# Digital overhead stirrer with bench stand, paddle and beaker

## Who needs it and why
Chemistry, food and coatings laboratories mix batches for hours, often unattended. They want a set speed they can read and quick tool changes.

## Goals and targets
- Stir up to 20 L of water, and smaller batches up to 8,000 mPa s.
- 60 to 2,000 rpm, without the supplied paddle whipping at any depth; speed shown within 5 rpm.
- At least 0.35 N m up to 1,000 rpm.
- Eight-hour runs at that load, in rooms of 5 to 40 °C.
- Hold round tool shafts of 6 to 10 mm against full torque, tightened by hand.
- Change the paddle's depth by 180 mm without moving the head.
- Nothing on the turning parts above the tool may catch a sleeve.

## Must fit
- Supplied vessel: 2 L low-form beaker, ISO 3819. It stands on the stand and comes out with the paddle still fitted.
- A 20 L vessel, 300 mm across and 330 mm high, stands on the bench next to the stand.
- Stand footprint within 230 × 350 mm; at most 1,100 mm high in any setting.
- Head with its mounting and paddle: at most 3.2 kg, as users lift it.
- No tipping on a 10 degree slope with the head over its own beaker.

## Environment and standards
- 100 to 240 V, IEC 60320 C14 inlet, IEC 61010-1, IP21.
- Parts touching the sample come off without tools and bear water, detergent, ethanol and autoclaving at 121 °C.
- The rest is wiped with isopropyl alcohol.

## Business
- 3,000 a year.
- Middle of the market: cost matters, but not ahead of reliability.
- We machine, cut and form sheet, weld, and assemble and test electronics. Regular suppliers offer castings, forgings, pressings, extrusions, plastic and rubber mouldings, printed parts, glassware, finishing and catalogue components.

# The design

## What the mixing asks of the machine
I design for 0.4 N m up to 1,200 rpm, which is 50 W. Above that, power limits the torque.

The worst side load is a paddle that strikes the vessel. An 8 mm shaft in 316L starts to bend at about 28 N on the blade (170 MPa × 50 mm³ / 308 mm). The blade's middle lies 380 mm below the lower bearing and the bearings are 30.5 mm apart, so the upper one then sees 28 × 380 / 30.5 = 350 N. With the paddle pushed up 205 mm the shaft bears 83 N before it bends, and the upper bearing sees about 480 N. That bearing, a 6902, is rated for about 2,200 N at rest, enough even for twice the load.

The stand's worst case in the brief is the 20 L vessel. It is too wide for the stand, so it goes on the bench behind it, with the head swung round and the arm pulled out about 25 mm. Head, arm and paddle weigh about 27 N (estimate) and act some 123 mm outside the rear feet: 3.3 N m of tipping.

## A shaft that passes through the head
A 180 mm depth change with a still head means that the tool's shaft must pass up through it. That settles the drive.

| Choice | Option | Result |
|---|---|---|
| Drive | Hollow motor on the spindle | At 0.35 N m it weighs about 1.2 kg, against 0.8 kg for a geared-down one. The extra 0.4 kg uses up the mass allowance, and it is a special |
| | Spur gears | Need exact centres and a lubricated case around the passage |
| | **Belt, about 2.1:1** | Catalogue motor beside a hollow spindle; slots set the tension |
| Base | Aluminium, 230 × 350 × 12 | 2.6 kg resists 3.8 N m, barely above 3.3 |
| | **Steel, 200 × 315 × 12** | 5.9 kg × 9.81 × 0.130 m = 7.5 N m |
| Supply | Outside the head | Less heat inside, but a mains box lies among wet vessels |
| | **Inside** | One closed unit; heat is the price |
| Tool holder | Collets | One for each shaft size, and easily lost |
| | **Keyless three-jaw chuck** | One holder for 0.5 to 10 mm |

## Drive and spindle
The motor gives 0.23 N m, so the belt offers 0.23 × 2.1 = 0.48 N m before losses. Pulleys of 42 and 20 mm carry a three-rib belt. The motor plate slides 3 mm each way.

The spindle has a 10.5 mm bore. Its lower bearing is clamped between carrier and cap and locates it; the upper one slides under a wave washer. A lip seal closes the underside. Above, a seal and a duct lead the passage to the roof, so drips and vapour stay out of the electronics. A closed tube on the roof shuts the exit and covers the shaft's end.

The carrier's rear wall, the shield's deck and the motor plate separate belt and wiring. Housing and carrier are both earthed.

## Gripping by hand
A conical three-start thread drives three toothed jaws down bores that lean 15 degrees; 28 balls take the thrust. At 2 N m by hand I estimate 680 N a jaw. On a 6 mm shaft that holds 3 × 680 × 0.15 × 3 mm = 0.92 N m. A smooth silicone guard covers the fluted grips.

## Holding and moving the head
The cross clamp has two open V-seats, for the 16 mm column and the 14 mm arm. At 1.8 N m an M8 screw presses with 1,800 / (0.2 × 8) = 1,100 N. Tip and two flanks together hold 1,100 × 2.41 × 0.15 = 400 N against 29 N of head and clamp. That is against sliding down. Against turning, the arm's seat holds only 400 N × 7 mm = 2.8 N m, while 28 N sideways on the blade, 474 mm below, brings 13 N m. The column's seat holds 400 N × 8 mm = 3.2 N m, but the same push, 149 mm from the column, brings 4.2 N m. The clamp must get a positive lock on both rods, such as a key along each, with a second keyway in the column for the head swung round, sized before release. A collar catches the clamp if it is left loose.

## Pieces and processes at 3,000 a year

| Pieces | Material | Process and what it asks |
|---|---|---|
| Rear housing, carrier | Aluminium A380 | Die cast, machined: draft, even walls, stock on seats |
| Front cover; shaft tube | PC-ABS V0 | Injection moulded: 2.5 mm walls, draft square to the panel; 1.5 mm walls, draft along the tube |
| Drive shield; sleeve, grip ring; speed knob | PBT-GF30 V0; PBT-GF30; ABS | Injection moulded: thin, drafted walls |
| Guard; clamp knobs | Silicone; bakelite | Compression moulded: small undercuts only |
| Base | Steel S235 | Cut, milled, tapped, powder coated |
| Top sheet, arm plate; blade; motor plate | Stainless 304; 316L; aluminium 5052-H32 | Laser cut: flat, round corners |
| Column, arm; collar, spindle; paddle shaft | Stainless 304; 303; 316L | Turned; spindle seats ground |
| Bearing cap, pulleys, spacer | Aluminium 6061-T6 | Turned |
| Cross clamp | Aluminium 6061-T6 | Sawn from extrusion, milled: rounded seat corners |
| Chuck body, nut; jaws | 42CrMo4; stainless 420 | Machined, hardened, ground |
| Overlay, window film | PET | Die cut |
| Boards | FR4 | Etched and populated |
| Beaker | Borosilicate 3.3 | Blown in a mould, annealed |

Motor, 120 W supply, bearings, belt, seals, gaskets, thermal pads, inlet, rocker switch, display parts, feet and fasteners are bought.

## Building it from the spindle outwards
1. Slip the sealed cap on the spindle, press on the lower bearing, spacer and upper bearing, add the wave washer, and screw the set into the carrier from below.
2. Fit the large pulley and hang the belt on it. Add shield and motor, then tension the belt. Threadlocker secures the drive's screws.
3. Fit arm, inlet, supply and main board to the rear housing; bolt on the carrier.
4. Bond the shaft tube into the cover's roof from inside. Fit display board, film, overlay and knob to the cover. Connect it, close it and snap in the switch.
5. Screw on the chuck, add its guard, and trim the displayed speed against a tachometer.
6. Build the stand and hang the head.

## Where it meets the brief, and where it doesn't

| Target | Verdict |
|---|---|
| 20 L; 8,000 mPa s | To be tested with the smaller blade, which moves less liquid, see below |
| 60 to 2,000 rpm | To be tested under load; the motor's 5,000 rpm gives 2,380 unloaded |
| No whipping at any depth | **Missed** at full reach, see below |
| Display within 5 rpm | To be tested after trimming |
| 0.35 N m to 1,000 rpm | To be tested; 0.48 N m before losses |
| Eight hours, 5 to 40 °C | To be tested; probably missed at the hot end, see below |
| Shafts 6 to 10 mm, by hand | Sizes met; grip to be tested |
| 180 mm depth change | Met: 205 mm, as the guard needs 60 mm below the chuck while it is tightened |
| Nothing to catch | Met at the shaft's end, which a tube covers at every depth, see below. The guard's hold at speed is to be tested |
| Beaker out with paddle fitted | Met: head up 180 mm, blade 24 mm above the rim |
| 20 L vessel on the bench | Met: 56 mm under the guard |
| Footprint | Met by the base: 200 × 315 mm; the arm overhangs it, see below |
| Height | Met: 967 mm to the top of the tube with the head at its highest |
| Head mass | To be weighed; estimate 3.0 kg with the clamp, but the thicker shaft and fins may use up the 3.2 kg |
| 10 degree slope | To be tested. With the head at its highest, the centre of mass lies about 290 mm up and shifts 51 mm; the feet stand 80 mm out |
| C14 inlet, 100 to 240 V | Met: bought C14 inlet, supply for 100 to 240 V |
| IEC 61010-1, IP21 | To be tested |
| Wetted parts | Met by material and tool-free removal; autoclave cycles to be tested |
| Wiping with isopropyl alcohol | Not shown; to be tested before release on paint, overlay and mouldings, with the cover screwed tight, as stressed PC-ABS can craze |
| Middle-market cost | Not costed |

**Whipping.** With 342 mm hanging out, the shaft's stiffness at the blade is about 4.0 N/mm and the moving mass about 0.09 kg. It whirls near √(4,000 / 0.09) = 210 rad/s, or 2,000 rpm, and lower in liquid. Users must stay under 900 rpm there. For top speed they push the paddle up until 180 mm or less hangs out, and lower the head. The paddle must get a 10 mm shaft, (10/8)⁴ = 2.4 times as stiff, and a smaller blade, tried at full reach up to 2,000 rpm, as the shaft alone, with 0.015 kg more moving mass, lifts the limit only to 900 × √(2.4 × 0.09 / 0.105) = 1,300 rpm. The shaft adds about 80 g and nearly doubles the side load the bearings may see.

**Heat.** At full load about 70 W goes in and 50 W comes out. The closed head sheds 20 W from some 0.1 m², so its skin warms by roughly 20 K at 10 W/m²K. Near 40 °C I expect the cut-outs to end a long full-load run. The brief's load, 0.35 N m × 105 rad/s = 37 W, heats it less but may still be too much. Vents would help, but would let drips and vapour in. The rear housing must get cooling fins instead, sized by an eight-hour run at 0.35 N m and 40 °C; the thicker shaft and the shorter arm, see below, leave them about 0.3 kg of the mass limit by estimate, which may prove too little.

**Shaft end.** Pushed up 205 mm from 157 mm below the roof, the shaft's end turns 48 mm above it, where it could wind up hair or a sleeve. A closed tube covers it. The tube's flange is bonded under the roof, so nobody can pull it off or leave it off. Its room ends 111 mm above the roof; the shaft's end reaches 265 - 157 = 108 mm even with the blade against the seated guard. The tube also limits how far longer shafts can go up: one that meets its end must come down a few millimetres before the chuck is tightened.

**Rear overhang.** The arm's tail stands about 180 mm behind the base, above the bench. It also lets the head out too far: 185 mm out behind the stand, 27 N × 283 mm = 7.6 N m beats the base's 7.5. The arm must be 150 mm shorter. That still gives the 20 L vessel its 25 mm, leaves a tail of about 30 mm and frees 0.18 kg for the fins.

The model that follows still has the paddle with 8 mm shaft and 68 mm blade, the housing without fins, the 221 mm arm and the clamp without a lock against turning. I won't release it until all four are changed.

design.py (build123d, millimetres) builds the pieces and their assembly, and ends with product, the parts list, where each made piece names the folder of its shop programs. Its other words: bodies: what moves as one, the first standing still; joins: how the copies of a body hold; joints: a tree, each at 0 in the pose drawn; after: joints that move first; holds_by: the pair that keeps a setting, or hand, or load; loose: taken away before the rest moves; stops: copies that meet at the end of a range; couples: gears, screws, belts and cables; followers: pushed along until they touch; springs: their two ends; order: each copy with the way it comes from, and how far; show: about six seconds of the product at work; comes_out: pulls right out; along: threaded on before the wire is fixed; yearly: how many are made in a year; spec: the ratings, loads, sizes and flows of such a product; turn: leaves its place by turning; harnesses: wires and cables with their ends, holds and runs, cut to length; fills: oil, gas, sand, potting or vacuum in a vessel, not drawn. Part 1 of 3:

FILE: design.py
"""Digital overhead stirrer, 20 L, on its plate stand, with paddle and beaker."""
import math
from functools import cache

from build123d import *


# Stand
BASE_W, BASE_L, BASE_T, BASE_BEVEL = 200, 315, 12, 4
BASE_FRONT_R, BASE_REAR_R = 8, 20
FOOT_D, FOOT_H, FOOT_WEB = 20, 8, 3
FEET = [(x, y) for x in (-80, 80) for y in (-130, 130)]
FOOT_TAP, FIXTURE_D, FIXTURE_HOLES = 7, 8.5, [(0, -90), (0, 80)]
BASE_TOP = FOOT_H + BASE_T
SHEET_W, SHEET_L, SHEET_T, SHEET_Y = 176, 260, 0.8, -10
SHEET_FRONT_R, SHEET_REAR_R = 4, 22
COLUMN_D, COLUMN_L, COLUMN_Y, NUT_H = 16, 790, 140, 10.8
STUD_D, STUD_PITCH, STUD_L, STUD_RELIEF_D, STUD_RELIEF = 12, 1, 23.5, 10.6, 3  # M12 x 1
RELIEF_R, RELIEF_RAMP = 0.6, 1.2  # thread relief as DIN 76
COLLAR_D, COLLAR_H, COLLAR_BORE, COLLAR_TURN = 40, 10, 16.2, 228

# Cross clamp: two like V-seats for rods of 12 to 16, at right angles
CLAMP_S, CLAMP_BEVEL, CLAMP_L, CLAMP_BOSS_D, CLAMP_BOSS_L = 32, 8, 73, 20, 5
SEAT_APEX, SEAT_L, SEAT_BACK, SEAT_MOUTH, SEAT_R = 1.4, 24.5, 8.5, 17, 5.5
BOLT_L, BOLT_AF, BOLT_HEAD = 35, 13, 5.3
STAR_D, STAR_LOBES, STAR_SCOOP_D, STAR_SCOOP_AT = 37, 6, 13, 21
STAR_HUB_D, STAR_HUB_Z, STAR_Z, STAR_TOP = 19, -8, 6, 19
ARM_D, ARM_L, ARM_Z = 14, 221, 94
ARM_PLATE_W, ARM_PLATE_T, ARM_PLATE_HOLE, ARM_FIT_D, ARM_FIT_L = 20, 4, 12, 11.8, 2.5  # the arm ends short in its plate, to leave room for the weld
ARM_SCREW_SPAN, ARM_SINK_D, ARM_TAP = 28, 11.3, 9.3
ARM_SCREWS = [(0, side * ARM_SCREW_SPAN / 2) for side in (-1, 1)]
COLUMN_SEAT, ARM_SEAT = (SEAT_APEX + d / math.sqrt(2) for d in (COLUMN_D, ARM_D))

# Head: its origin is on the spindle's axis, in the underside of the housing
HEAD_Z, REACH, SWING = 467, 147, -8
HEAD_W, HEAD_H, SEAM_Y, REAR_Y = 83, 157, 69, 124
REAR_W, REAR_WALL, DRAFT = 77, 2.8, 1
GROOVES, GROOVE_W, GROOVE_DEEP = (87, 99, 111), 2, 0.7
LIP_IN, LIP_L, REBATE_IN, GASKET_W, GASKET_T, GASKET_SQUEEZE = 1.45, 3, 1.15, 1.4, 2, 0.6
TONGUE_X, TONGUE_T, TONGUE_L = 27, 3, 14
ROOF_SCREWS = [(x, 60) for x in (-32, 32)]
TIE_BOLTS = [(x, z) for x in (-31.5, 31.5) for z in (12, 30)]
TIE_BOSS_D, TIE_SEAT_Y, TIE_TAP = 10, 89.5, 10.8
PAD_Y, ARM_BOSS_Y, ARM_BOSS_D, ARM_RIB_T, ARM_RIB_H = 125.5, 112, 10, 2.4, 6
INLET_AT, INLET_W, INLET_H, INLET_DEEP = (4, 19.8), 27, 31, 20  # IEC 60320 C14, clear of the column
EARTH_AT, EARTH_Y = (-17, 13), 110
SUPPLY_W, SUPPLY_H, SUPPLY_Y, SUPPLY_Z = 50.8, 76.2, 107, 74  # 2 x 3 inch
SUPPLY_HOLES = [(x, y) for x in (-22.2, 22.2) for y in (-35, 35)]
MAIN_W, MAIN_H, MAIN_Y, MAIN_Z, BOARD_T = 68, 36, 113, 132, 1.6
MAIN_HOLES = [(-30, 0), (30, 0)]
SINK_X, SUPPLY_SINK_Z, BRIDGE_PAD, SUPPLY_PAD = -8, 58, (14, 14, 2), (30, 20, 5)  # thermal pads
SINKS = [(SINK_X, MAIN_Z, MAIN_Y + 1.7, BRIDGE_PAD), (0, SUPPLY_SINK_Z, SUPPLY_Y + 4.3, SUPPLY_PAD)]  # x, z and face of the pedestal behind each pad
INNER_Y, ARM_Y = REAR_Y - REAR_WALL, PAD_Y + ARM_PLATE_T

# Front cover
WALL, ROOF_Z, STEP_Y = 2.5, 143, 50.5
BAND_W, SIDE_W, NOSE_W, NOSE_Y = 82.4, 80.8, 72.8, -55
CHIN = [(0, -29), (46, -38.5), (67, -50.5)]  # height and place of the front corners
CHIN_W, CHIN_BULGE = 74, 5
HUMP_W, HUMP_FOOT_Y, HUMP_TOP_Y, HUMP_BULGE = 76, 20, 33, 9
PANEL_Y, PANEL_LEAN, PANEL_SUNK, PANEL_RIM = -19.5, 16, 1.5, 2
PANEL_TOP_W, PANEL_FOOT_W, PANEL_SIDE_L, PANEL_L, OVERLAY_T = 71, 69.2, 89, 94.5, 0.3
FILM_T = 0.2  # a clear film under the overlay shuts the windows of display and lamps
DIGITS_AT, DIGITS_W, DIGITS_H = (0, -32.5), 40.2, 12.8
LAMPS = [(-23, -53), (-23, -63.5)]
SWITCH_AT, SWITCH_W, SWITCH_H, ROCK = (-16.5, -79), 13, 19.2, 10
KNOB_AT, KNOB_D, KNOB_H, KNOB_Z, KNOB_FLUTES = (14, -78), 26, 13, -0.5, 24
POT_SHAFT_D, POT_TOP, POT_H, POT_PEGS, POT_PEG_RISE, KNOB_SEAT, KNOB_BORE = 6, 8.5, 7, 8.8, 0.5, 5, 5.9  # knurled split shaft
DRIP_RIM_D, DRIP_RIM_H = 10, 3  # under the knob, keeps drips from its shaft
DISPLAY_Z, LIGHTS_H, DISPLAY_PILOT_L = -11.5, 9.5, 8.5
DISPLAY_OUTLINE = [(-31, -21), (-31, -67.5), (-3, -67.5), (-3, -87), (31, -87), (31, -21)]
DISPLAY_HOLES = [(-26.5, -26), (26.5, -26), (26.5, -65), (-9, -62)]
CHIN_SCREWS, LUG_W, PILOT_D, PILOT_L = [(x, -24.5) for x in (-22, 22)], 4.3, 1.75, 7
SHAFT_TUBE_HOLE, SHAFT_TUBE_D, SHAFT_TUBE_TIP_D, SHAFT_TUBE_H, SHAFT_TUBE_WALL = 19, 18.8, 16.4, 113, 1.5  # covers the shaft's end, even with the blade against the guard
SHAFT_TUBE_FLANGE_D, SHAFT_TUBE_FLANGE_T = 24, 2  # bonded under the roof

# Drive, all but the bearing cap
FLOOR_T, CAST_STOCK, FLOOR_STRIP_W = 3.5, 0.6, 3
FLOOR_IN = WALL + GASKET_T - GASKET_SQUEEZE
LOWER, LOWER_Z, UPPER, UPPER_Z = (17, 35, 10, 22.8), -5, (15, 28, 7, 19.2), 27  # bore, outside, width, inner ring
TIGHT, UPPER_SEAT, WAVE = 0.01, 28.01, (27.5, 22.5, 1)  # both inner rings are tight (k5); the upper outer ring slides under the wave washer
LOWER_TOP, UPPER_TOP = LOWER_Z + LOWER[2], UPPER_Z + UPPER[2]
TUBE_D, TUBE_FOOT, TUBE_TOP, TUBE_RELIEF_D, TUBE_MOUTH = 41, -2.5, 37.5, 31, 24
BOSS_D, BOSS_H, BOSS_TIP_D, BOSS_TIP = 55, 7, 38, 12.5
BOSS_GAP = 0.5  # under floor and tube, so that the cap's screws clamp the lower bearing
BOSS_SCREW_R, BOSS_SCREW_Z, BOSS_SCREW_TURNS, CAP_TAP = 23.5, -5, (30, 150, 270), 8.5
SEAL_D, SEAL_H, SEAL_Z, TOP_SEAL_D, TOP_SEAL_Z = 28, 4, -11, 22, 58
SPINDLE_BORE, SPINDLE_TOP, SPINDLE_TOP_D, JOURNAL_D, JOURNAL_TOP = 10.5, 63.5, 14, 14.98, 57.2
LAND_D, NOSE_D, NOSE_L, NOSE_RELIEF_D, NOSE_RELIEF = 20, 16, 17, 14.5, 2  # nose M16 x 1
NOSE_Z, SHOULDER_D, SHOULDER_TOP, SPANNER = -19, 25, -13.5, 22  # the shoulder squares the chuck, backs its grip ring and takes a spanner
REGISTER_D, REGISTER_FIT_D, REGISTER_L = 16.5, 16.48, 5  # centres the chuck
CLIP_D, CLIP_W, SHAFT_FLAT = 14.3, 1.1, 0.5
SPACER_D, SPACER_BORE = 19, 15.2
MOTOR_D, MOTOR_L, MOTOR_Y, MOTOR_SHAFT_D, MOTOR_SHAFT_L, MOTOR_PILOT = 57, 70, 48.5, 8, 21, 25
MOTOR_HOLES = [(x, y) for x in (-13.5, 13.5) for y in (-13.5, 13.5)]
PLATE_Z, PLATE_T, PLATE_SLIDE = 55, 3, 6
PLATE_OUTLINE = [(-34, 16.5), (34, 16.5), (37, 73), (-37, 73)]
FRONT_POSTS, REAR_POSTS = [(x, 25) for x in (-27, 27)], [(x, 64) for x in (-31.5, 31.5)]
TIE_SLOTS, POST_D, POST_TAP, RIB_T, RIB_H = [(x, 42) for x in (-30.5, 30.5)], 8, 10, 3, 32
BULKHEAD_Y, BULKHEAD_T, BULKHEAD_TOP = 66.7, 4.2, 50.5  # walls the belt off from the mains wiring
BOND_AT, BOND_W, BOND_L = (14, 13), 10, 7  # the boss for the drive's earth lead
SHIELD_Z, SHIELD_T, SHIELD_OUTLINE = 51, 2, [(35.3, 20), (33.3, -38.5)]  # the shield covers the belt, and leads the shaft's passage up to the roof
DOME_BORE, DOME_TOP, DUCT_BORE, DUCT_TOP, DUCT_RING = 28.4, 57, 17, 136.7, (22, 17, 2.5)
SHIELD_POSTS, SHIELD_TAP, SPIGOT_D, SPIGOT_L, LEDGE_L = [(x, -14) for x in (-26.5, 26.5)], 9.5, 6, 2, 7
BIG_D, SMALL_D, BIG_HUB_D, PULLEY_Z, PULLEY_W, PULLEY_TOP = 42, 20, 26, 38.5, 9, 55
RIBS, RIB_PITCH, VEE_TOP, VEE_ROOT, VEE_DEEP, BELT_BACK = 3, 2.34, 2, 0.5, 2.05, 1.4  # section PJ
BELT_Z, SET_SCREW_Z, MOTOR_Z = PULLEY_Z + PULLEY_W / 2, (PULLEY_Z + PULLEY_W + PULLEY_TOP) / 2, PLATE_Z + PLATE_T
VEES = [BELT_Z + (k - (RIBS - 1) / 2) * RIB_PITCH for k in range(RIBS)]

# Chuck, 0.5 to 10: its origin is in its nose
CHUCK_L, CHUCK_MIN, CHUCK_MAX = 52, 0.5, 10.2
CHUCK_Z = NOSE_Z - CHUCK_L
BODY_D, FLANGE_D, FLANGE_Z, FLANGE_TOP, BODY_BOSS_D, BODY_BORE_Z, BODY_THREAD_Z = 20, 33.6, 26.5, 35, 22, 32, 33.5
BODY_REGISTER_Z = CHUCK_L - REGISTER_L - 0.5
OUTER_RELIEF, INNER_RELIEF = (16.6, 10, 16.5), (13.4, 17.5, 22.5)  # diameter, from, to: the jaws' bores break out here
JAW_BORE, JAW_D, JAW_LEAN, JAW_R, JAW_TIP, JAW_L, JAW_LAND = 6, 5.95, 15, 3.2, -1, 38, 0.87
PITCH, STARTS, GAP_W, TOOTH_H, TOOTH_PLAY, JAW_TEETH, HELIX = 1, 3, 0.6, 0.6, 0.3, range(-5, 19), 2.4
NUT_D, NUT_Z, NUT_TOP, RACE_R, BALL_D, BALLS = 34, 18, 24, 15.3, 3, 28
BALL_Z, THREAD_CUTTER_D, BLUNT_H = FLANGE_Z - BALL_D / 2, 6, 0.4
NOSE_CLIP_D, NOSE_CLIP_W, NOSE_CLIP_Z, KNURL = 19, 1.3, 1.8, 0.1  # groove for a circlip DIN 471 20 x 1.2
BOSS_FLATS, BOSS_FLAT_L, NOTCHES, NOTCH_W, NOTCH_H, NOTCH_R, NOTCH_ROUND = 20, 6.3, 4, 4, 2.5, 15.5, 0.5  # flats drive the grip ring, and notches in the nut the sleeve
SLEEVE_D, SLEEVE_Z, SLEEVE_TOP, GRIP_D, GRIP_Z, FLUTES = 39, 3.3, 29, 41, 29.5, 12
GUARD_RIM_D, GUARD_TOP, GUARD_D, GUARD_BAND_D, GUARD_WAIST_D, GUARD_TIP, GUARD_TIP_D = 60, -12.5, 46.4, 47, 43.2, -81, 12.4
RIDGE_D, RIDGE_H, RIDGE_RAMP, BEAD_D, BEAD_W = 42.6, 1.5, 18, 40.4, 1.5  # the guard's bead snaps over the grip ring's ridge
GUARD_HOLE, GUARD_LIP_T = 5.5, 0.7  # a thin lip stretches over shafts of 6 to 10, and holds the guard there while the chuck is worked
LEAD, SLOPE = PITCH * STARTS, math.tan(math.radians(JAW_LEAN))

# Paddle and beaker (ISO 3819 low form, 2 L)
SHAFT_D, PADDLE_L, PADDLE_TOP, PADDLE_TURN = 8, 400, -14, 10
BLADE_S, BLADE_T, BLADE_R, SLOT_L = 68, 1.5, 4, 20
BEAKER_D, BEAKER_H, BEAKER_WALL, BEAKER_HEEL, BEAKER_RIM_D, BEAKER_FLARE = 133, 188, 2.2, 13, 143, 11
BEAKER_Y, SPOUT_TURN, SPOUT_OUT, SPOUT_H, SCALE_TURN = -5, 40, 7, 22, 168
MARKS = range(400, 1801, 200)  # millilitres

PANEL = Plane((0, PANEL_Y, ROOF_Z), x_dir=(1, 0, 0), z_dir=Vector(0, -1, 0).rotate(Axis.X, -PANEL_LEAN))
JAW = Pos(JAW_R, 0, 0) * Rot(0, JAW_LEAN, 0)
ON_FLOOR = (Align.CENTER, Align.CENTER, Align.MIN)
HANGING = (Align.CENTER, Align.CENTER, Align.MAX)


def across(y):
    """A plane across the head at depth y, facing the front; its axes are x and z."""
    return Plane.XZ.offset(-y)


def turned(profile, rounds=()):
    """A body of revolution about Z from (radius, z) corners; rounds are (index of a corner, radius)."""
    with BuildPart() as body:
        with BuildSketch(Plane.XZ) as section:
            with BuildLine():
                Polyline(*profile, close=True)
            make_face()
            for k, radius in rounds:
                fillet(section.vertices().sort_by_distance(profile[k])[0], radius)
        revolve(axis=Axis.Z)
    return body.part


def ring(outside, bore, z0, z1):
    return turned([(bore / 2, z0), (outside / 2, z0), (outside / 2, z1), (bore / 2, z1)])


def drilled(d, depth, tap=0, tap_depth=0):
    """The room of a blind hole that goes down from z = 0, with its drill point and its thread."""
    thread = [(tap / 2, 0), (tap / 2, -tap_depth), (d / 2, -tap_depth)] if tap else [(d / 2, 0)]
    return turned([(0, 0), *thread, (d / 2, -depth), (0, -depth - 0.3 * d)])


def plate_outline(width, length, front_r, rear_r):
    with BuildSketch() as outline:
        Rectangle(width, length)
        fillet(outline.vertices().group_by(Axis.Y)[0], front_r)
        fillet(outline.vertices().group_by(Axis.Y)[-1], rear_r)
    return outline.sketch


# ---- Stand

def make_base():
    with BuildPart() as base:
        extrude(plate_outline(BASE_W, BASE_L, BASE_FRONT_R, BASE_REAR_R), BASE_T)
        chamfer(base.edges().group_by(Axis.Z)[-1], BASE_BEVEL)
        with Locations((0, COLUMN_Y)):
            Hole(STUD_D / 2)
        with Locations(*FIXTURE_HOLES):
            Hole(FIXTURE_D / 2)
        with Locations(*[Pos(*at) * Rot(180, 0, 0) for at in FEET]):
            add(drilled(3.3, FOOT_TAP + 2, 4, FOOT_TAP), mode=Mode.SUBTRACT)
    return base.part


def make_top_sheet():
    with BuildPart() as sheet:
        extrude(plate_outline(SHEET_W, SHEET_L, SHEET_FRONT_R, SHEET_REAR_R), SHEET_T)
    return sheet.part


def make_column():
    r, stud, relief = COLUMN_D / 2, STUD_D / 2, STUD_RELIEF_D / 2
    return turned([(0, -STUD_L), (stud - 0.7, -STUD_L), (stud, 0.7 - STUD_L), (stud, -STUD_RELIEF), (relief, RELIEF_RAMP - STUD_RELIEF), (relief, 0),
                   (r - 0.5, 0), (r, 0.5), (r, COLUMN_L - 1), (r - 1, COLUMN_L), (0, COLUMN_L)], [(4, RELIEF_R), (5, RELIEF_R)])


def make_collar():
    with BuildPart() as collar:
        Cylinder(COLLAR_D / 2, COLLAR_H, align=ON_FLOOR)
        chamfer(collar.edges().filter_by(GeomType.CIRCLE), 0.5)
        Hole(COLLAR_BORE / 2)
        with BuildSketch(Plane.YZ), Locations((0, COLLAR_H / 2)):
            Circle(3)  # M6
        extrude(amount=COLLAR_D, mode=Mode.SUBTRACT)
    return collar.part


def seat_outline():
    """A V-seat that points to -u and opens to +v."""
    wall, lip, out = SEAT_APEX + SEAT_L, SEAT_L - SEAT_MOUTH, CLAMP_S
    with BuildSketch() as seat:
        Polygon((wall, out), (SEAT_APEX + lip, out), (SEAT_APEX + lip, lip), (SEAT_APEX, 0), (SEAT_APEX + SEAT_BACK, -SEAT_BACK), (wall, -SEAT_BACK), align=None)
        fillet([v for v in seat.vertices() if v.Y < 1], SEAT_R)
    return seat.sketch


def clamp_section():
    with BuildSketch() as section:
        Rectangle(CLAMP_S, CLAMP_S)
        chamfer(section.vertices(), CLAMP_BEVEL)
    return section.sketch


def make_cross_clamp():
    with BuildPart() as clamp:
        extrude(Plane.YZ * clamp_section(), CLAMP_L / 2, both=True)
        Cylinder(CLAMP_BOSS_D / 2, CLAMP_L + 2 * CLAMP_BOSS_L, rotation=(0, 90, 0))
        for plane in (Plane.XZ, Plane((0, 0, 0), x_dir=(-1, 0, 0), z_dir=(0, 0, -1))):  # arm's seat, column's seat
            extrude(plane * seat_outline(), CLAMP_S, both=True, mode=Mode.SUBTRACT)
        with Locations(*[(side * CLAMP_L / 2, 0, 0) for side in (-1, 1)]):
            Cylinder(4, CLAMP_L / 2, rotation=(0, 90, 0), mode=Mode.SUBTRACT)  # M8
    return clamp.part


@cache
def make_clamp_knob():
    r, hub = STAR_D / 2, STAR_HUB_D / 2
    with BuildPart() as knob:
        add(turned([(0, STAR_HUB_Z), (hub - 0.5, STAR_HUB_Z), (hub, STAR_Z - 2), (r, STAR_Z), (r - 0.3, STAR_TOP - 2), (hub, STAR_TOP), (0, STAR_TOP)], [(1, 1), (2, 2), (4, 1.5), (5, 20)]))
        with PolarLocations(STAR_SCOOP_AT, STAR_LOBES):
            Cone(STAR_SCOOP_D / 2, STAR_SCOOP_D / 2 + 0.4, STAR_TOP + 1, align=ON_FLOOR, mode=Mode.SUBTRACT)
        add(make_clamp_bolt(), mode=Mode.SUBTRACT)
    return knob.part


def make_arm():
    r, fit = ARM_D / 2, ARM_FIT_D / 2
    return turned([(0, 0), (fit - 0.3, 0), (fit, 0.3), (fit, ARM_FIT_L), (r, ARM_FIT_L), (r, ARM_L - 1), (r - 1, ARM_L), (0, ARM_L)])


def arm_plate_blank():
    with BuildPart() as plate:
        with BuildSketch():
            SlotCenterToCenter(ARM_SCREW_SPAN, ARM_PLATE_W, 90)
            Circle(ARM_PLATE_HOLE / 2, mode=Mode.SUBTRACT)
        extrude(amount=ARM_PLATE_T)
    return plate.part


def make_arm_plate():
    with BuildPart() as plate:
        add(arm_plate_blank())
        with Locations(*[(x, y, ARM_PLATE_T) for x, y in ARM_SCREWS]):
            CounterSinkHole(2.75, ARM_SINK_D / 2, counter_sink_angle=90)
    return plate.part


# ---- Housing

def tub(inset, end_y):
    """The rear housing's tapered outside, or the room that lies inset within it."""
    part = (end_y - SEAM_Y) / (REAR_Y - SEAM_Y)
    rise = (end_y - SEAM_Y) * math.tan(math.radians(DRAFT))
    with BuildPart() as body:
        for y, width, height in ((SEAM_Y, HEAD_W, HEAD_H), (end_y, HEAD_W + (REAR_W - HEAD_W) * part, HEAD_H - 2 * rise)):
            with BuildSketch(across(y)), Locations((0, HEAD_H / 2)):
                RectangleRounded(width - 2 * inset, height - 2 * inset, 1)
        loft(ruled=True)
        fillet(body.faces().sort_by(Axis.Y)[-1].edges(), 0.8)
    return body.part


def seam_band(outer, inner):
    """A strip along the sides and the top of the seam, between two insets."""
    with BuildSketch() as band:
        with Locations((0, HEAD_H / 2)):
            RectangleRounded(HEAD_W - 2 * outer, HEAD_H - 2 * outer, 0.5)
        with Locations((0, HEAD_H / 2 - inner)):
            Rectangle(HEAD_W - 2 * inner, HEAD_H, mode=Mode.SUBTRACT)
    return band.sketch


def side_x(y):
    return (HEAD_W + (REAR_W - HEAD_W) * (y - SEAM_Y) / (REAR_Y - SEAM_Y)) / 2


def rear_taps():
    """The tapped bosses on the rear wall: x, z, the boss's face, thread, tap drill, depth of thread."""
    return ([(x, SUPPLY_Z + z, SUPPLY_Y, 3, 2.5, 6) for x, z in SUPPLY_HOLES] + [(x, MAIN_Z + z, MAIN_Y, 3, 2.5, 6) for x, z in MAIN_HOLES]
            + [(*EARTH_AT, EARTH_Y, 4, 3.3, 8)])


@cache
def rear_casting():
    tongue_z = HEAD_H - WALL - 0.1 - TONGUE_T
    with BuildPart() as rear:
        add(tub(0, REAR_Y))
        add(tub(REAR_WALL, INNER_Y), mode=Mode.SUBTRACT)
        with BuildPart(mode=Mode.PRIVATE) as along_walls:
            with BuildSketch(across(SEAM_Y)):
                for x, z in TIE_BOLTS:
                    with Locations((x + math.copysign(6, x), z)):
                        SlotCenterToCenter(12, TIE_BOSS_D)
                for side in (-1, 1):
                    with Locations((side * (TONGUE_X + 10), tongue_z + 5)):
                        RectangleRounded(20, 10, 1)
            extrude(amount=SEAM_Y - REAR_Y, taper=-DRAFT)
            add(tub(REAR_WALL / 2, INNER_Y + 1), mode=Mode.INTERSECT)
        add(along_walls.part)
        extrude(across(SEAM_Y) * seam_band(LIP_IN, REAR_WALL), LIP_L, dir=(0, -1, 0))
        with BuildSketch(across(SEAM_Y)), Locations(*[(x, tongue_z + TONGUE_T / 2) for x, _ in ROOF_SCREWS]):
            RectangleRounded(9, TONGUE_T, 0.8)
        extrude(amount=TONGUE_L, taper=DRAFT)
        for x, z, y, thread, _, _ in rear_taps():
            with Locations(across(INNER_Y) * Pos(x, z)):
                Cone(thread + 0.9, thread + 0.4, INNER_Y - y, align=ON_FLOOR)
        for x, z, y, (width, height, _) in SINKS:  # pedestals, cored from behind, take the heat of bridge and supply
            with BuildSketch(across(y)), Locations((x, z)):
                RectangleRounded(width + 2, height + 2, 3)
            extrude(amount=y - INNER_Y, taper=-5)
            with BuildSketch(across(REAR_Y)), Locations((x, z)):
                RectangleRounded(width - 2.5, height - 2.5, 2)
            extrude(amount=INNER_Y - y, taper=5, mode=Mode.SUBTRACT)
        with BuildSketch(across(PAD_Y)), Locations((0, ARM_Z)):  # the seat of the arm's plate, hollow behind the weld
            SlotCenterToCenter(ARM_SCREW_SPAN, ARM_PLATE_W + 1, 90)
            Circle(ARM_PLATE_HOLE / 2 + 2, mode=Mode.SUBTRACT)
        extrude(amount=PAD_Y - REAR_Y, taper=-10)
        for x, z in ARM_SCREWS:  # blind bosses, ribbed to the side walls
            with Locations(across(INNER_Y) * Pos(x, ARM_Z + z)):
                Cone(ARM_BOSS_D / 2 + 0.4, ARM_BOSS_D / 2, INNER_Y - ARM_BOSS_Y, align=ON_FLOOR)
            with BuildSketch(across(INNER_Y)), Locations((x, ARM_Z + z)):
                Rectangle(REAR_W - REAR_WALL, ARM_RIB_T)
            extrude(amount=ARM_RIB_H, taper=2)
            with Locations(across(PAD_Y) * Pos(x, ARM_Z + z)):
                Cone(1.9, 1.6, ARM_TAP, align=ON_FLOOR, mode=Mode.SUBTRACT)
        with Locations(*[across(TIE_SEAT_Y) * Pos(x, z) for x, z in TIE_BOLTS]):
            Cone(2.25, 2.65, TIE_SEAT_Y - SEAM_Y, align=ON_FLOOR, mode=Mode.SUBTRACT)
            Cone(4.4, 3.75, REAR_Y - TIE_SEAT_Y, align=HANGING, mode=Mode.SUBTRACT)
        with BuildSketch(across(REAR_Y)), Locations(INLET_AT):
            RectangleRounded(INLET_W + 0.2, INLET_H + 0.2, 1)
        extrude(amount=REAR_WALL, mode=Mode.SUBTRACT)
        with BuildSketch():
            for y in GROOVES:
                for side in (-1, 1):
                    with Locations((side * side_x(y), y)):
                        Trapezoid(GROOVE_W + 0.8, 2 * GROOVE_DEEP, 60, rotation=90 * side)
        extrude(amount=HEAD_H, mode=Mode.SUBTRACT)
    return rear.part


def make_rear_housing():
    with BuildPart() as rear:
        add(rear_casting())
        for x, z, y, thread, drill, depth in rear_taps():
            with Locations(across(y) * Pos(x, z)):
                add(drilled(drill, depth + 2, thread, depth), mode=Mode.SUBTRACT)
        with Locations(*[across(PAD_Y) * Pos(x, ARM_Z + z) for x, z in ARM_SCREWS]):
            add(drilled(4.2, ARM_TAP + 1.3, 5, ARM_TAP), rotation=(180, 0, 0), mode=Mode.SUBTRACT)
        with Locations(*[(x, y, HEAD_H - WALL) for x, y in ROOF_SCREWS]):
            Hole(1.5, TONGUE_T + 1)  # M3
    return rear.part


def bowed(width, corner_y, bulge, reach):
    """An outline with a bowed front through the corners (+-width / 2, corner_y), drawn on to +-reach and back past the seam."""
    radius = width ** 2 / (8 * bulge) + bulge / 2
    end_y = corner_y - bulge + radius - math.sqrt(radius ** 2 - reach ** 2)
    with BuildSketch() as outline:
        with BuildLine():
            ThreePointArc((-reach, end_y), (0, corner_y - bulge), (reach, end_y))
            Polyline((reach, end_y), (reach, REAR_Y), (-reach, REAR_Y), (-reach, end_y))
        make_face()
    return outline.sketch


def plan(*half):
    """An outline, symmetric about Y, from its right-hand corners, rear to front."""
    with BuildSketch() as outline:
        Polygon(*half[::-1], *[(-x, y) for x, y in half], align=None)
    return outline.sketch


def cover_plan(inset):
    step = STEP_Y + inset
    return plan((HEAD_W / 2 - inset, SEAM_Y), (BAND_W / 2 - inset, step + 1), (SIDE_W / 2 - inset, step), (NOSE_W / 2 - inset, NOSE_Y))


@cache
def hood(inset):
    """The front cover's outside, or the room that lies inset within it."""
    roof, top = ROOF_Z - inset, HEAD_H - inset
    with BuildPart() as hump:
        for z, y in ((roof, HUMP_FOOT_Y), (top, HUMP_TOP_Y)):
            with BuildSketch(Plane.XY.offset(z)):
                add(bowed(HUMP_W, y + inset / 2, HUMP_BULGE, HEAD_W / 2))
        loft(ruled=True)
        extrude(plan((HUMP_W / 2 + 1.5 - inset, SEAM_Y), (HUMP_W / 2 - 0.5 - inset, 0)), HEAD_H, mode=Mode.INTERSECT)
    with BuildPart() as body:
        for z, y in (*CHIN, (roof, CHIN[-1][1])):
            with BuildSketch(Plane.XY.offset(z)):
                add(bowed(CHIN_W, y + inset * 1.1, CHIN_BULGE, HEAD_W))
        loft(ruled=True)
        with Locations((0, STEP_Y + inset, roof)):
            Box(2 * HEAD_W, REAR_Y, top - roof, align=(Align.CENTER, Align.MIN, Align.MIN))
        extrude(cover_plan(inset), HEAD_H, mode=Mode.INTERSECT)
        split(bisect_by=PANEL.offset(-inset - PANEL_SUNK * bool(inset)), keep=Keep.BOTTOM)
        add(hump.part)
    return body.part


def panel_outline(inset):
    top, foot = PANEL_TOP_W / 2 - inset, PANEL_FOOT_W / 2 - inset
    with BuildSketch() as outline:
        with BuildLine():
            Polyline((foot, inset - PANEL_SIDE_L), (top, -PANEL_RIM - inset), (-top, -PANEL_RIM - inset), (-foot, inset - PANEL_SIDE_L))
            ThreePointArc((-foot, inset - PANEL_SIDE_L), (0, inset - PANEL_L), (foot, inset - PANEL_SIDE_L))
        make_face()
        fillet(outline.vertices(), 1.5)
    return outline.sketch


def panel_windows():
    with BuildSketch() as windows:
        with Locations(DIGITS_AT):
            Rectangle(DIGITS_W + 0.8, DIGITS_H + 0.8)
        with Locations(*LAMPS):
            Circle(1.9)
    return windows.sketch


@cache
def cover_moulding():
    inside = -PANEL_SUNK - WALL
    with BuildPart() as lugs:
        with BuildSketch(Plane.XY.offset(FLOOR_T)):
            for x, y in CHIN_SCREWS:
                with Locations((x, y)):
                    Circle(LUG_W / 2)
                    Polygon((-LUG_W / 2, 0), (-LUG_W / 2 - 0.1, -12), (LUG_W / 2 + 0.1, -12), (LUG_W / 2, 0), align=None)
        extrude(amount=14)
        split(bisect_by=Plane((0, CHIN_SCREWS[0][1], FLOOR_T + 8.5), z_dir=Vector(0, 0, 1).rotate(Axis.X, -PANEL_LEAN - 2)), keep=Keep.BOTTOM)
        add(hood(WALL / 2), mode=Mode.INTERSECT)
    with BuildPart() as cover:
        add(hood(0))
        corners = [e for e in cover.edges() if abs(e.center().X) > NOSE_W / 2 - 1 and e.center().Y < CHIN[0][1] and e.center().Z < CHIN[1][0]]
        fillet(corners, 2)
        add(hood(WALL), mode=Mode.SUBTRACT)
        extrude(across(SEAM_Y) * seam_band(REBATE_IN, 2 * WALL), LIP_L + GASKET_T - GASKET_SQUEEZE, dir=(0, -1, 0), mode=Mode.SUBTRACT)
        add(lugs.part)
        extrude(PANEL * panel_outline(0), PANEL_SUNK, dir=-PANEL.z_dir, mode=Mode.SUBTRACT)
        with BuildSketch(PANEL):
            add(panel_windows())
            with Locations(SWITCH_AT):
                Rectangle(SWITCH_W, SWITCH_H)
        extrude(amount=inside, mode=Mode.SUBTRACT)
        with Locations(PANEL * Pos(*KNOB_AT, inside)):
            Cone(DRIP_RIM_D / 2 + 0.1, DRIP_RIM_D / 2, WALL + DRIP_RIM_H, align=ON_FLOOR)
            Cone(POT_SHAFT_D / 2 + 0.6, POT_SHAFT_D / 2 + 0.5, WALL + DRIP_RIM_H, align=ON_FLOOR, mode=Mode.SUBTRACT)
        with Locations(*[PANEL * Pos(x, y, DISPLAY_Z) for x, y in DISPLAY_HOLES]):
            Cone(2.9, 3.05, inside - DISPLAY_Z, align=ON_FLOOR)
            Cone(1.2, 1.1, DISPLAY_PILOT_L, align=ON_FLOOR, mode=Mode.SUBTRACT)
    return cover.part


def make_front_cover():
    with BuildPart() as cover:
        add(cover_moulding())
        with Locations((0, 0, ROOF_Z)):
            Hole(SHAFT_TUBE_HOLE / 2, WALL + 1)
        with Locations(*[(x, y, HEAD_H) for x, y in ROOF_SCREWS]):
            CounterSinkHole(1.7, 3.4, WALL + 1, 90)
        with Locations(*[Pos(x, y, FLOOR_T) * Rot(180, 0, 0) for x, y in CHIN_SCREWS]):
            add(drilled(PILOT_D, PILOT_L), mode=Mode.SUBTRACT)
    return cover.part


def make_gasket():
    with BuildPart() as gasket:
        extrude(seam_band(REBATE_IN, REBATE_IN + GASKET_W), GASKET_T, dir=(0, 0, 1))
    return gasket.part


def film_outline():
    with BuildSketch() as outline:
        add(panel_outline(0.3))
        with Locations(SWITCH_AT):  # lets the switch's barbs pass
            Rectangle(SWITCH_W + 0.4, SWITCH_H + 1, mode=Mode.SUBTRACT)
        with Locations(KNOB_AT):
            Circle(DRIP_RIM_D / 2 + 0.5, mode=Mode.SUBTRACT)
    return outline.sketch


def make_window_film():
    with BuildPart() as film:
        extrude(film_outline(), FILM_T)
    return film.part


def make_overlay():
    with BuildPart() as overlay:
        extrude(film_outline() - panel_windows(), OVERLAY_T)
    return overlay.part


def make_shaft_tube():
    """Closed at the top; z = 0 is the roof's outside."""
    root, tip, flange, wall = SHAFT_TUBE_D / 2, SHAFT_TUBE_TIP_D / 2, SHAFT_TUBE_FLANGE_D / 2, SHAFT_TUBE_WALL
    foot = -WALL - SHAFT_TUBE_FLANGE_T
    return turned([(0, SHAFT_TUBE_H), (tip, SHAFT_TUBE_H), (root, -WALL), (flange, -WALL), (flange, foot), (root - wall, foot),
                   (tip - wall, SHAFT_TUBE_H - wall), (0, SHAFT_TUBE_H - wall)], [(1, 2), (6, 0.6)])


def make_speed_knob():
    r, skirt, seat = KNOB_D / 2, KNOB_H - 3.5, POT_TOP - KNOB_Z
    with BuildPart() as knob:
        with BuildSketch(Plane.XZ):
            with BuildLine():
                Polyline((r - 1, skirt), (r, 0), (r - 2.2, 0), (r - 3, skirt - 1), (4.7, skirt + 1), (4.5, seat - KNOB_SEAT), (0, seat - KNOB_SEAT), (0, KNOB_H))
                TangentArc((0, KNOB_H), (r - 1, skirt), tangent=(1, 0))
            make_face()
        revolve(axis=Axis.Z)
        with Locations((0, 0, seat)):
            Cylinder(KNOB_BORE / 2, KNOB_SEAT, align=HANGING, mode=Mode.SUBTRACT)
            Cone(2.4, 2.3, 1.5, align=ON_FLOOR, mode=Mode.SUBTRACT)
        with PolarLocations(r + 0.3, KNOB_FLUTES, 180 / KNOB_FLUTES), Locations(Pos(0, 0, 1.5) * Rot(0, -6, 0)):
            Cylinder(0.9, KNOB_H, align=ON_FLOOR, mode=Mode.SUBTRACT)
        with BuildSketch(Plane.XZ):  # pointer
            Polygon((-2, KNOB_H - 1), (1.5 - r, skirt - 0.3), (1.7 - r, skirt + 1.4), (-r / 2, KNOB_H - 0.3), (-2.1, KNOB_H + 0.2), align=None)
        extrude(amount=0.6, both=True)
    return knob.part


def make_main_board():
    with BuildPart() as board:
        with BuildSketch():
            Rectangle(MAIN_W, MAIN_H)
            with Locations(*MAIN_HOLES):
                Circle(1.6, mode=Mode.SUBTRACT)
        extrude(amount=BOARD_T)
    return board.part


def display_outline():
    with BuildSketch() as outline:
        Polygon(*DISPLAY_OUTLINE, align=None)
        fillet(outline.vertices(), 1)
    return outline.sketch


def make_display_board():
    with BuildPart() as board:
        extrude(display_outline(), BOARD_T)
        with Locations(*DISPLAY_HOLES):
            Hole(1.6)
        with Locations((KNOB_AT[0], KNOB_AT[1] + POT_PEG_RISE)), GridLocations(POT_PEGS, 0, 2, 1):
            Hole(1)
    return board.part


# ---- Drive

def boss_screws():
    return [tuple(Vector(BOSS_SCREW_R, 0).rotate(Axis.Z, turn))[:2] for turn in BOSS_SCREW_TURNS]


def floor_plate(inset):
    """The head's floor, so far within the outside of the cover."""
    with BuildPart() as floor:
        with BuildSketch():
            add(bowed(CHIN_W, CHIN[0][1] + inset, CHIN_BULGE, HEAD_W))
            side = [(BAND_W, SEAM_Y + CAST_STOCK), (BAND_W, STEP_Y + 2 * WALL), (SIDE_W, STEP_Y + WALL), (NOSE_W, NOSE_Y)]
            add(plan(*[(width / 2 - inset, y) for width, y in side]), mode=Mode.INTERSECT)
        extrude(amount=FLOOR_T, taper=3)
    return floor.part


def make_floor_strip():
    with BuildPart() as strip:
        add(floor_plate(FLOOR_IN - GASKET_T))
        add(floor_plate(FLOOR_IN), mode=Mode.SUBTRACT)
        for plane in (Plane.XY.offset(FLOOR_STRIP_W), Plane.ZX.offset(SEAM_Y)):
            split(bisect_by=plane, keep=Keep.BOTTOM)
    return strip.part


@cache
def carrier_casting():
    tube, big, small, foot = TUBE_D / 2, LOWER[1] / 2 - CAST_STOCK, UPPER[1] / 2 - CAST_STOCK, TUBE_FOOT - CAST_STOCK
    relief, shoulder, lip, rear = TUBE_RELIEF_D / 2, LOWER_TOP - CAST_STOCK, UPPER_TOP + WAVE[2] - CAST_STOCK, SEAM_Y + CAST_STOCK - 0.2
    on_floor, roots = Plane.XY.offset(FLOOR_T), [Vector(boss) * 0.75 for boss in boss_screws()[1::-1]]  # where the ribs to the front posts leave the tube
    with BuildPart() as carrier:
        add(floor_plate(FLOOR_IN))
        add(turned([(0, foot), (tube - 0.2, foot), (tube, 0), (tube, FLOOR_T), (tube - 0.2, LOWER_TOP + 2), (tube - 1.5, LOWER_TOP + 4), (tube - 2.5, TUBE_TOP), (0, TUBE_TOP)]))
        with BuildSketch(on_floor):
            with Locations(*FRONT_POSTS):
                Circle(POST_D / 2 + 0.8)
            with Locations(*REAR_POSTS):
                RectangleRounded(POST_D + 1.6, 2 * (rear - REAR_POSTS[0][1]), 2)
        extrude(amount=PLATE_Z + CAST_STOCK - FLOOR_T, taper=DRAFT)
        with BuildSketch(on_floor):  # the shield stands on two posts, and on a ledge of each front post
            with Locations(*SHIELD_POSTS):
                Circle(POST_D / 2 + 1.2)
            for root, front in zip(roots, FRONT_POSTS):
                SlotCenterPoint(Vector(front) + (root - front).normalized() * LEDGE_L / 2, front, RIB_T + 1.6)
        extrude(amount=SHIELD_Z + CAST_STOCK - FLOOR_T, taper=DRAFT)
        with BuildSketch(on_floor):
            for root, shield, front, back in zip(roots, SHIELD_POSTS, FRONT_POSTS, REAR_POSTS):
                for a, b in ((Vector(shield) * 0.6, shield), (root, front), (Vector(front), back)):
                    SlotCenterPoint((a + Vector(b)) / 2, b, RIB_T + 0.6)
        extrude(amount=RIB_H - FLOOR_T, taper=DRAFT)
        with BuildSketch(on_floor), Locations((0, BULKHEAD_Y)):
            Rectangle(2 * REAR_POSTS[1][0], BULKHEAD_T)
        extrude(amount=BULKHEAD_TOP - FLOOR_T, taper=DRAFT)
        with BuildSketch(on_floor), Locations((BOND_AT[0], rear)):
            RectangleRounded(BOND_W, BOND_L, 1, align=(Align.CENTER, Align.MAX))
        extrude(amount=BOND_AT[1] + BOND_W / 2 - FLOOR_T, taper=DRAFT)
        with BuildSketch(on_floor):
            for x, y in boss_screws():
                SlotCenterPoint((0.85 * x, 0.85 * y), (x, y), 6.6)
        extrude(amount=CAP_TAP + 1, taper=3)
        add(turned([(0, foot), (big, foot), (big - 0.3, shoulder), (relief, shoulder), (relief - 0.5, UPPER_Z - 3), (small, UPPER_Z), (small - 0.2, lip),
                    (TUBE_MOUTH / 2 + 0.1, lip), (TUBE_MOUTH / 2, TUBE_TOP), (0, TUBE_TOP)]), mode=Mode.SUBTRACT)  # a cone leads the upper bearing into its seat
        with BuildSketch(on_floor), Locations(*[(x, rear) for x, _ in REAR_POSTS]):  # for the tie bolts
            RectangleRounded(POST_D, TIE_TAP + 4.5, 1, align=(Align.CENTER, Align.MAX))
        extrude(amount=RIB_H + 3 - FLOOR_T, taper=DRAFT / 2)
    return carrier.part


def make_carrier():
    with BuildPart() as carrier:
        add(carrier_casting())
        for plane in (Plane.XY.offset(PLATE_Z), Plane.YX.offset(-TUBE_FOOT), Plane.ZX.offset(SEAM_Y)):
            split(bisect_by=plane, keep=Keep.BOTTOM)
        with Locations((0, SHIELD_OUTLINE[0][1] + 0.5, SHIELD_Z)):
            Box(HEAD_W, HEAD_W, 2 * CAST_STOCK, align=(Align.CENTER, Align.MAX, Align.MIN), mode=Mode.SUBTRACT)
        with Locations((0, 0, LOWER_Z)):
            Cylinder(LOWER[1] / 2, LOWER[2], align=ON_FLOOR, mode=Mode.SUBTRACT)
            Cylinder(UPPER_SEAT / 2, UPPER_TOP + WAVE[2] - LOWER_Z, align=ON_FLOOR, mode=Mode.SUBTRACT)
        with Locations(*[Pos(x, y) * Rot(180, 0, 0) for x, y in boss_screws()]):
            add(drilled(2.5, CAP_TAP + 1.5, 3, CAP_TAP), mode=Mode.SUBTRACT)
        with Locations(*[Pos(x, y) * Rot(180, 0, 0) for x, y in CHIN_SCREWS]):
            CounterSinkHole(1.2, 2.2, FLOOR_T, 90)
        with Locations(*[(x, y, PLATE_Z) for x, y in FRONT_POSTS + REAR_POSTS]):
            add(drilled(3.3, POST_TAP + 2.5, 4, POST_TAP), mode=Mode.SUBTRACT)
        with Locations(*[(x, y, SHIELD_Z) for x, y in SHIELD_POSTS]):
            add(drilled(2.5, SHIELD_TAP + 1.5, 3, SHIELD_TAP), mode=Mode.SUBTRACT)
            Hole(SPIGOT_D / 2, SPIGOT_L)
        with Locations(*[across(SEAM_Y) * Pos(x, z) for x, z in TIE_BOLTS]):
            add(drilled(3.3, TIE_TAP + 1.2, 4, TIE_TAP), rotation=(180, 0, 0), mode=Mode.SUBTRACT)
        with Locations(across(SEAM_Y) * Pos(*BOND_AT)):
            Hole(2, BOND_L)  # M4
    return carrier.part


def make_drive_shield():
    dome, seat, duct, wall, ledge = DOME_BORE / 2, TOP_SEAL_D / 2, DUCT_BORE / 2, SHIELD_T, TOP_SEAL_Z + SEAL_H
    root = duct + (DUCT_TOP - ledge) * math.tan(math.radians(DRAFT))
    with BuildPart() as shield:
        with BuildSketch(Plane.XY.offset(SHIELD_Z)) as deck:
            add(plan(*SHIELD_OUTLINE))
            fillet(deck.vertices(), 3)
            Circle(dome + 1, mode=Mode.SUBTRACT)
        extrude(amount=wall)
        add(turned([(dome + 0.1, SHIELD_Z), (dome + wall + 0.1, SHIELD_Z), (dome + wall - 0.1, DOME_TOP + wall), (seat + wall + 0.2, DOME_TOP + wall), (seat + wall, ledge + 1),
                    (root + wall, ledge + 2 * wall), (duct + wall, DUCT_TOP), (duct, DUCT_TOP), (root, ledge), (seat - 0.05, ledge), (seat, TOP_SEAL_Z), (seat + 0.4, DOME_TOP), (dome, DOME_TOP)],
                   [(2, 2), (3, 0.6), (12, 0.6)]))
        with Locations(*[(x, y, SHIELD_Z) for x, y in SHIELD_POSTS]):  # spigots centre the seal on the spindle
            Cone(SPIGOT_D / 2 - 0.08, SPIGOT_D / 2 - 0.05, SPIGOT_L - 0.4, align=HANGING)
            Cone(1.65, 1.6, 2 * wall, mode=Mode.SUBTRACT)
    return shield.part


def bearing_cap_bore():
    """From the top: room for the carrier's tube, a recess that centres the cap on the bearing, and the seal's seat."""
    socket, recess, seal, mouth = TUBE_D / 2 + 0.3, LOWER[1] / 2, SEAL_D / 2, LAND_D / 2 + 0.5
    return [(socket, -BOSS_GAP), (socket, TUBE_FOOT - BOSS_GAP), (recess, TUBE_FOOT - BOSS_GAP), (recess, LOWER_Z), (TUBE_RELIEF_D / 2, LOWER_Z), (seal, SEAL_Z + SEAL_H),
            (seal, SEAL_Z), (mouth, SEAL_Z), (mouth, -BOSS_TIP)]


def make_bearing_cap():
    with BuildPart() as cap:
        add(turned([*bearing_cap_bore(), (BOSS_TIP_D / 2, -BOSS_TIP), (BOSS_D / 2, -BOSS_H), (BOSS_D / 2, -BOSS_GAP)]))
        with Locations(*[Pos(x, y, -BOSS_TIP) * Rot(180, 0, 0) for x, y in boss_screws()]):
            CounterBoreHole(1.7, 3, BOSS_TIP + BOSS_SCREW_Z, BOSS_TIP)
    return cap.part


def spindle_shank(stock=0):
    """From the top down to the shoulder, with so much stock on the seal lands and seats, which are ground."""
    top, journal, upper, lower, land = (d / 2 + stock for d in (SPINDLE_TOP_D, JOURNAL_D, UPPER[0] + TIGHT, LOWER[0] + TIGHT, LAND_D))
    return [(SPINDLE_TOP_D / 2 - 0.5, SPINDLE_TOP), (top, SPINDLE_TOP - 1.5 - 3 * stock), (top, JOURNAL_TOP), (journal, JOURNAL_TOP), (journal, UPPER_TOP + 1), (upper, UPPER_TOP),
            (upper, LOWER_TOP - 0.5), (lower, LOWER_TOP - 0.5), (lower, LOWER_Z), (LAND_D / 2 - 0.4, LOWER_Z), (land, LOWER_Z - 1.2 - 3 * stock), (land, SHOULDER_TOP), (SHOULDER_D / 2, SHOULDER_TOP)]


def spindle_nose(stock=0):
    """From the tip up to the shoulder, with so much stock on the register."""
    nose, register, tip = NOSE_D / 2, REGISTER_FIT_D / 2 + stock, NOSE_Z - NOSE_L
    return [(nose - 0.8, tip), (nose, tip + 0.8), (nose, NOSE_Z - REGISTER_L - NOSE_RELIEF), (register, NOSE_Z - REGISTER_L), (register, NOSE_Z), (SHOULDER_D / 2, NOSE_Z)]


def make_spindle():
    with BuildPart() as spindle:
        add(turned([(SPINDLE_BORE / 2, SPINDLE_TOP), (SPINDLE_BORE / 2, NOSE_Z - NOSE_L), *spindle_nose(), *spindle_shank()[::-1]]))
        add(ring(LAND_D, NOSE_RELIEF_D, NOSE_Z - REGISTER_L - NOSE_RELIEF, NOSE_Z - REGISTER_L), mode=Mode.SUBTRACT)
        add(ring(LAND_D, CLIP_D, PULLEY_TOP, PULLEY_TOP + CLIP_W), mode=Mode.SUBTRACT)
        with Locations((JOURNAL_D / 2 - SHAFT_FLAT, 0, SET_SCREW_Z)):
            Box(2, LAND_D, 5, align=(Align.MIN, Align.CENTER, Align.CENTER), mode=Mode.SUBTRACT)
        Box(SPANNER, 2 * SHOULDER_D, 3 * SPINDLE_TOP, mode=Mode.INTERSECT)
    return spindle.part


def make_spacer():
    return ring(SPACER_D, SPACER_BORE, LOWER_TOP, UPPER_Z)


def pulley(d, hub_d, bore, boss_z):
    r = d / 2
    with BuildPart() as wheel:
        add(ring(d, bore, PULLEY_Z, PULLEY_Z + PULLEY_W))
        add(ring(hub_d, bore, PULLEY_Z + PULLEY_W, PULLEY_TOP))
        if boss_z < PULLEY_Z:
            add(ring(SPACER_D, bore, boss_z, PULLEY_Z))
        for z in VEES:
            add(turned([(r, z - VEE_TOP / 2), (r, z + VEE_TOP / 2), (r - VEE_DEEP, z + VEE_ROOT / 2), (r - VEE_DEEP, z - VEE_ROOT / 2)]), mode=Mode.SUBTRACT)
        with BuildSketch(Plane.YZ), Locations((0, SET_SCREW_Z)):
            Circle(2)  # M4
        extrude(amount=d, mode=Mode.SUBTRACT)
    return wheel.part


def make_spindle_pulley():
    return pulley(BIG_D, BIG_HUB_D, UPPER[0], UPPER_TOP)


def make_motor_pulley():
    return pulley(SMALL_D, SMALL_D, MOTOR_SHAFT_D, PULLEY_Z)


def make_motor_plate():
    with BuildPart() as plate:
        with BuildSketch() as outline:
            Polygon(*PLATE_OUTLINE, align=None)
            Circle(MOTOR_Y - MOTOR_D / 2, mode=Mode.SUBTRACT)  # clears the shield's dome
            fillet(outline.vertices(), 3)
            with Locations((0, MOTOR_Y)):
                Circle(MOTOR_PILOT / 2 + 0.15, mode=Mode.SUBTRACT)
                with Locations(*MOTOR_HOLES):
                    Circle(2.25, mode=Mode.SUBTRACT)
            with Locations(*FRONT_POSTS, *REAR_POSTS):  # slots to tension the belt
                SlotCenterToCenter(PLATE_SLIDE, 4.5, 90, mode=Mode.SUBTRACT)
            with Locations(*TIE_SLOTS):
                SlotCenterToCenter(3, 3, 90, mode=Mode.SUBTRACT)
        extrude(amount=PLATE_T)
    return plate.part


# ---- Chuck

def jaw_back(z):
    """How far the jaws' backs lie from the chuck's axis at height z."""
    return JAW_R + JAW_D / 2 / math.cos(math.radians(JAW_LEAN)) + SLOPE * z


def jaw_places():
    return [Rot(0, 0, 120 * k) for k in range(3)]


def chuck_turns(d):
    """Degrees of the sleeve from gripping the paddle's shaft to gripping diameter d."""
    return (SHAFT_D - d) / 2 / SLOPE / LEAD * 360

def make_chuck_body():
    bore, body, flange, boss, register, thread = (d / 2 for d in (SPINDLE_BORE, BODY_D, FLANGE_D, BODY_BOSS_D, REGISTER_D, NOSE_D))
    with BuildPart() as chuck:
        add(turned([(bore, 0), (body - 0.3, 0), (body, 0.3), (body, FLANGE_Z), (flange, FLANGE_Z), (flange, FLANGE_TOP), (boss, FLANGE_TOP), (boss, CHUCK_L - 0.5),
                    (boss - 0.5, CHUCK_L), (register + 0.4, CHUCK_L), (register, CHUCK_L - 0.4), (register, BODY_REGISTER_Z), (thread, BODY_REGISTER_Z), (thread, BODY_THREAD_Z),
                    (thread - 0.5, BODY_THREAD_Z), (thread - 0.5, BODY_BORE_Z), (bore, BODY_BORE_Z)]))
        with Locations((0, 0, CHUCK_L)), PolarLocations(BOSS_FLATS / 2, 2, 90):
            Box(2, BODY_BOSS_D, BOSS_FLAT_L, align=(Align.MIN, Align.CENTER, Align.MAX), mode=Mode.SUBTRACT)
        add(ring(FLANGE_D, NOSE_CLIP_D, NOSE_CLIP_Z, NOSE_CLIP_Z + NOSE_CLIP_W), mode=Mode.SUBTRACT)
        add(ring(FLANGE_D, *OUTER_RELIEF), mode=Mode.SUBTRACT)
        add(ring(INNER_RELIEF[0], 0, *INNER_RELIEF[1:]), mode=Mode.SUBTRACT)
        with Locations(*[place * JAW for place in jaw_places()]):
            Cylinder(JAW_BORE / 2, 2 * CHUCK_L, mode=Mode.SUBTRACT)
    return chuck.part


def jaw_face():
    """What is cut from a jaw's inner side, to leave a land between two bevels at 120 degrees."""
    grip, land, run = SHAFT_D / 2, JAW_LAND / 2, JAW_D / 2
    edge = (grip + run / math.tan(math.radians(60)), land + run)
    return [(edge[0], -edge[1]), (grip, -land), (grip, land), edge]


def jaw_gaps():
    """The middle of the root of each gap between a jaw's teeth."""
    heights = [NUT_Z + (k + 0.5) * PITCH for k in JAW_TEETH]
    return [(jaw_back(z - GAP_W / 2) - TOOTH_H - TOOTH_PLAY, 0, z) for z in heights]


@cache
def make_jaw():
    with BuildPart() as jaw:
        with Locations(JAW * Pos(0, 0, JAW_L)):
            Cylinder(JAW_D / 2, JAW_L + 4, align=HANGING)
        split(bisect_by=Plane.XY.offset(JAW_TIP))
        with BuildSketch(Plane.XY.offset(JAW_TIP)):
            Polygon(*jaw_face(), (-JAW_D, JAW_D), (-JAW_D, -JAW_D), align=None)
        extrude(amount=NUT_Z, mode=Mode.SUBTRACT)
        with Locations(*[Pos(*root) * Rot(HELIX, 0, 0) for root in jaw_gaps()]):
            Box(3, 2 * JAW_D, GAP_W, align=(Align.MIN, Align.CENTER, Align.CENTER), mode=Mode.SUBTRACT)
    return jaw.part


def nut_root(z):
    return jaw_back(z + GAP_W / 2) + 0.1


def blunt_starts():
    """The cutter's arcs that take the thread's feather edges off at both faces: radius, from, to, and the face."""
    return [(nut_root(NUT_Z + GAP_W / 2) - THREAD_CUTTER_D / 2, 30, 70, NUT_Z), (nut_root(NUT_TOP - GAP_W) - THREAD_CUTTER_D / 2, 50, 90, NUT_TOP)]


def make_chuck_nut():
    with BuildPart() as nut:
        add(turned([(jaw_back(NUT_Z) - TOOTH_H, NUT_Z), (NUT_D / 2 - 0.5, NUT_Z), (NUT_D / 2, NUT_Z + 0.5), (NUT_D / 2, NUT_TOP), (jaw_back(NUT_TOP) - TOOTH_H, NUT_TOP)]))
        with Locations((0, 0, BALL_Z)):
            Torus(RACE_R, BALL_D / 2, mode=Mode.SUBTRACT)
        for first in range(-60, 720, 210):  # the conical square thread, 210 degrees at a time
            with BuildPart(mode=Mode.PRIVATE) as gap:
                for turn in range(first, first + 211, 21):
                    z = NUT_Z + LEAD * turn / 360
                    with BuildSketch(Plane.XZ.rotated((0, 0, turn))), Locations((nut_root(z), z)):
                        Rectangle(TOOTH_H + 0.7, GAP_W, align=(Align.MAX, Align.CENTER))
                loft()
            for k in range(STARTS):
                add(gap.part, rotation=(0, 0, k * 360 / STARTS), mode=Mode.SUBTRACT)
        for radius, start, stop, z in blunt_starts():
            with BuildSketch(Plane.XY.offset(z)), PolarLocations(0, STARTS):
                SlotArc(Edge.make_circle(radius, start_angle=start, end_angle=stop), THREAD_CUTTER_D)
            extrude(amount=BLUNT_H, both=True, mode=Mode.SUBTRACT)
        with BuildPart(mode=Mode.PRIVATE) as notches:
            with BuildSketch(Plane.XY.offset(NUT_Z)), PolarLocations(NUT_D / 2, NOTCHES):
                SlotCenterToCenter(NUT_D - 2 * NOTCH_R, NOTCH_W)
            extrude(amount=NOTCH_H)
            fillet(notches.edges().group_by(Axis.Z)[-1], NOTCH_ROUND)
        add(notches.part, mode=Mode.SUBTRACT)
    return nut.part
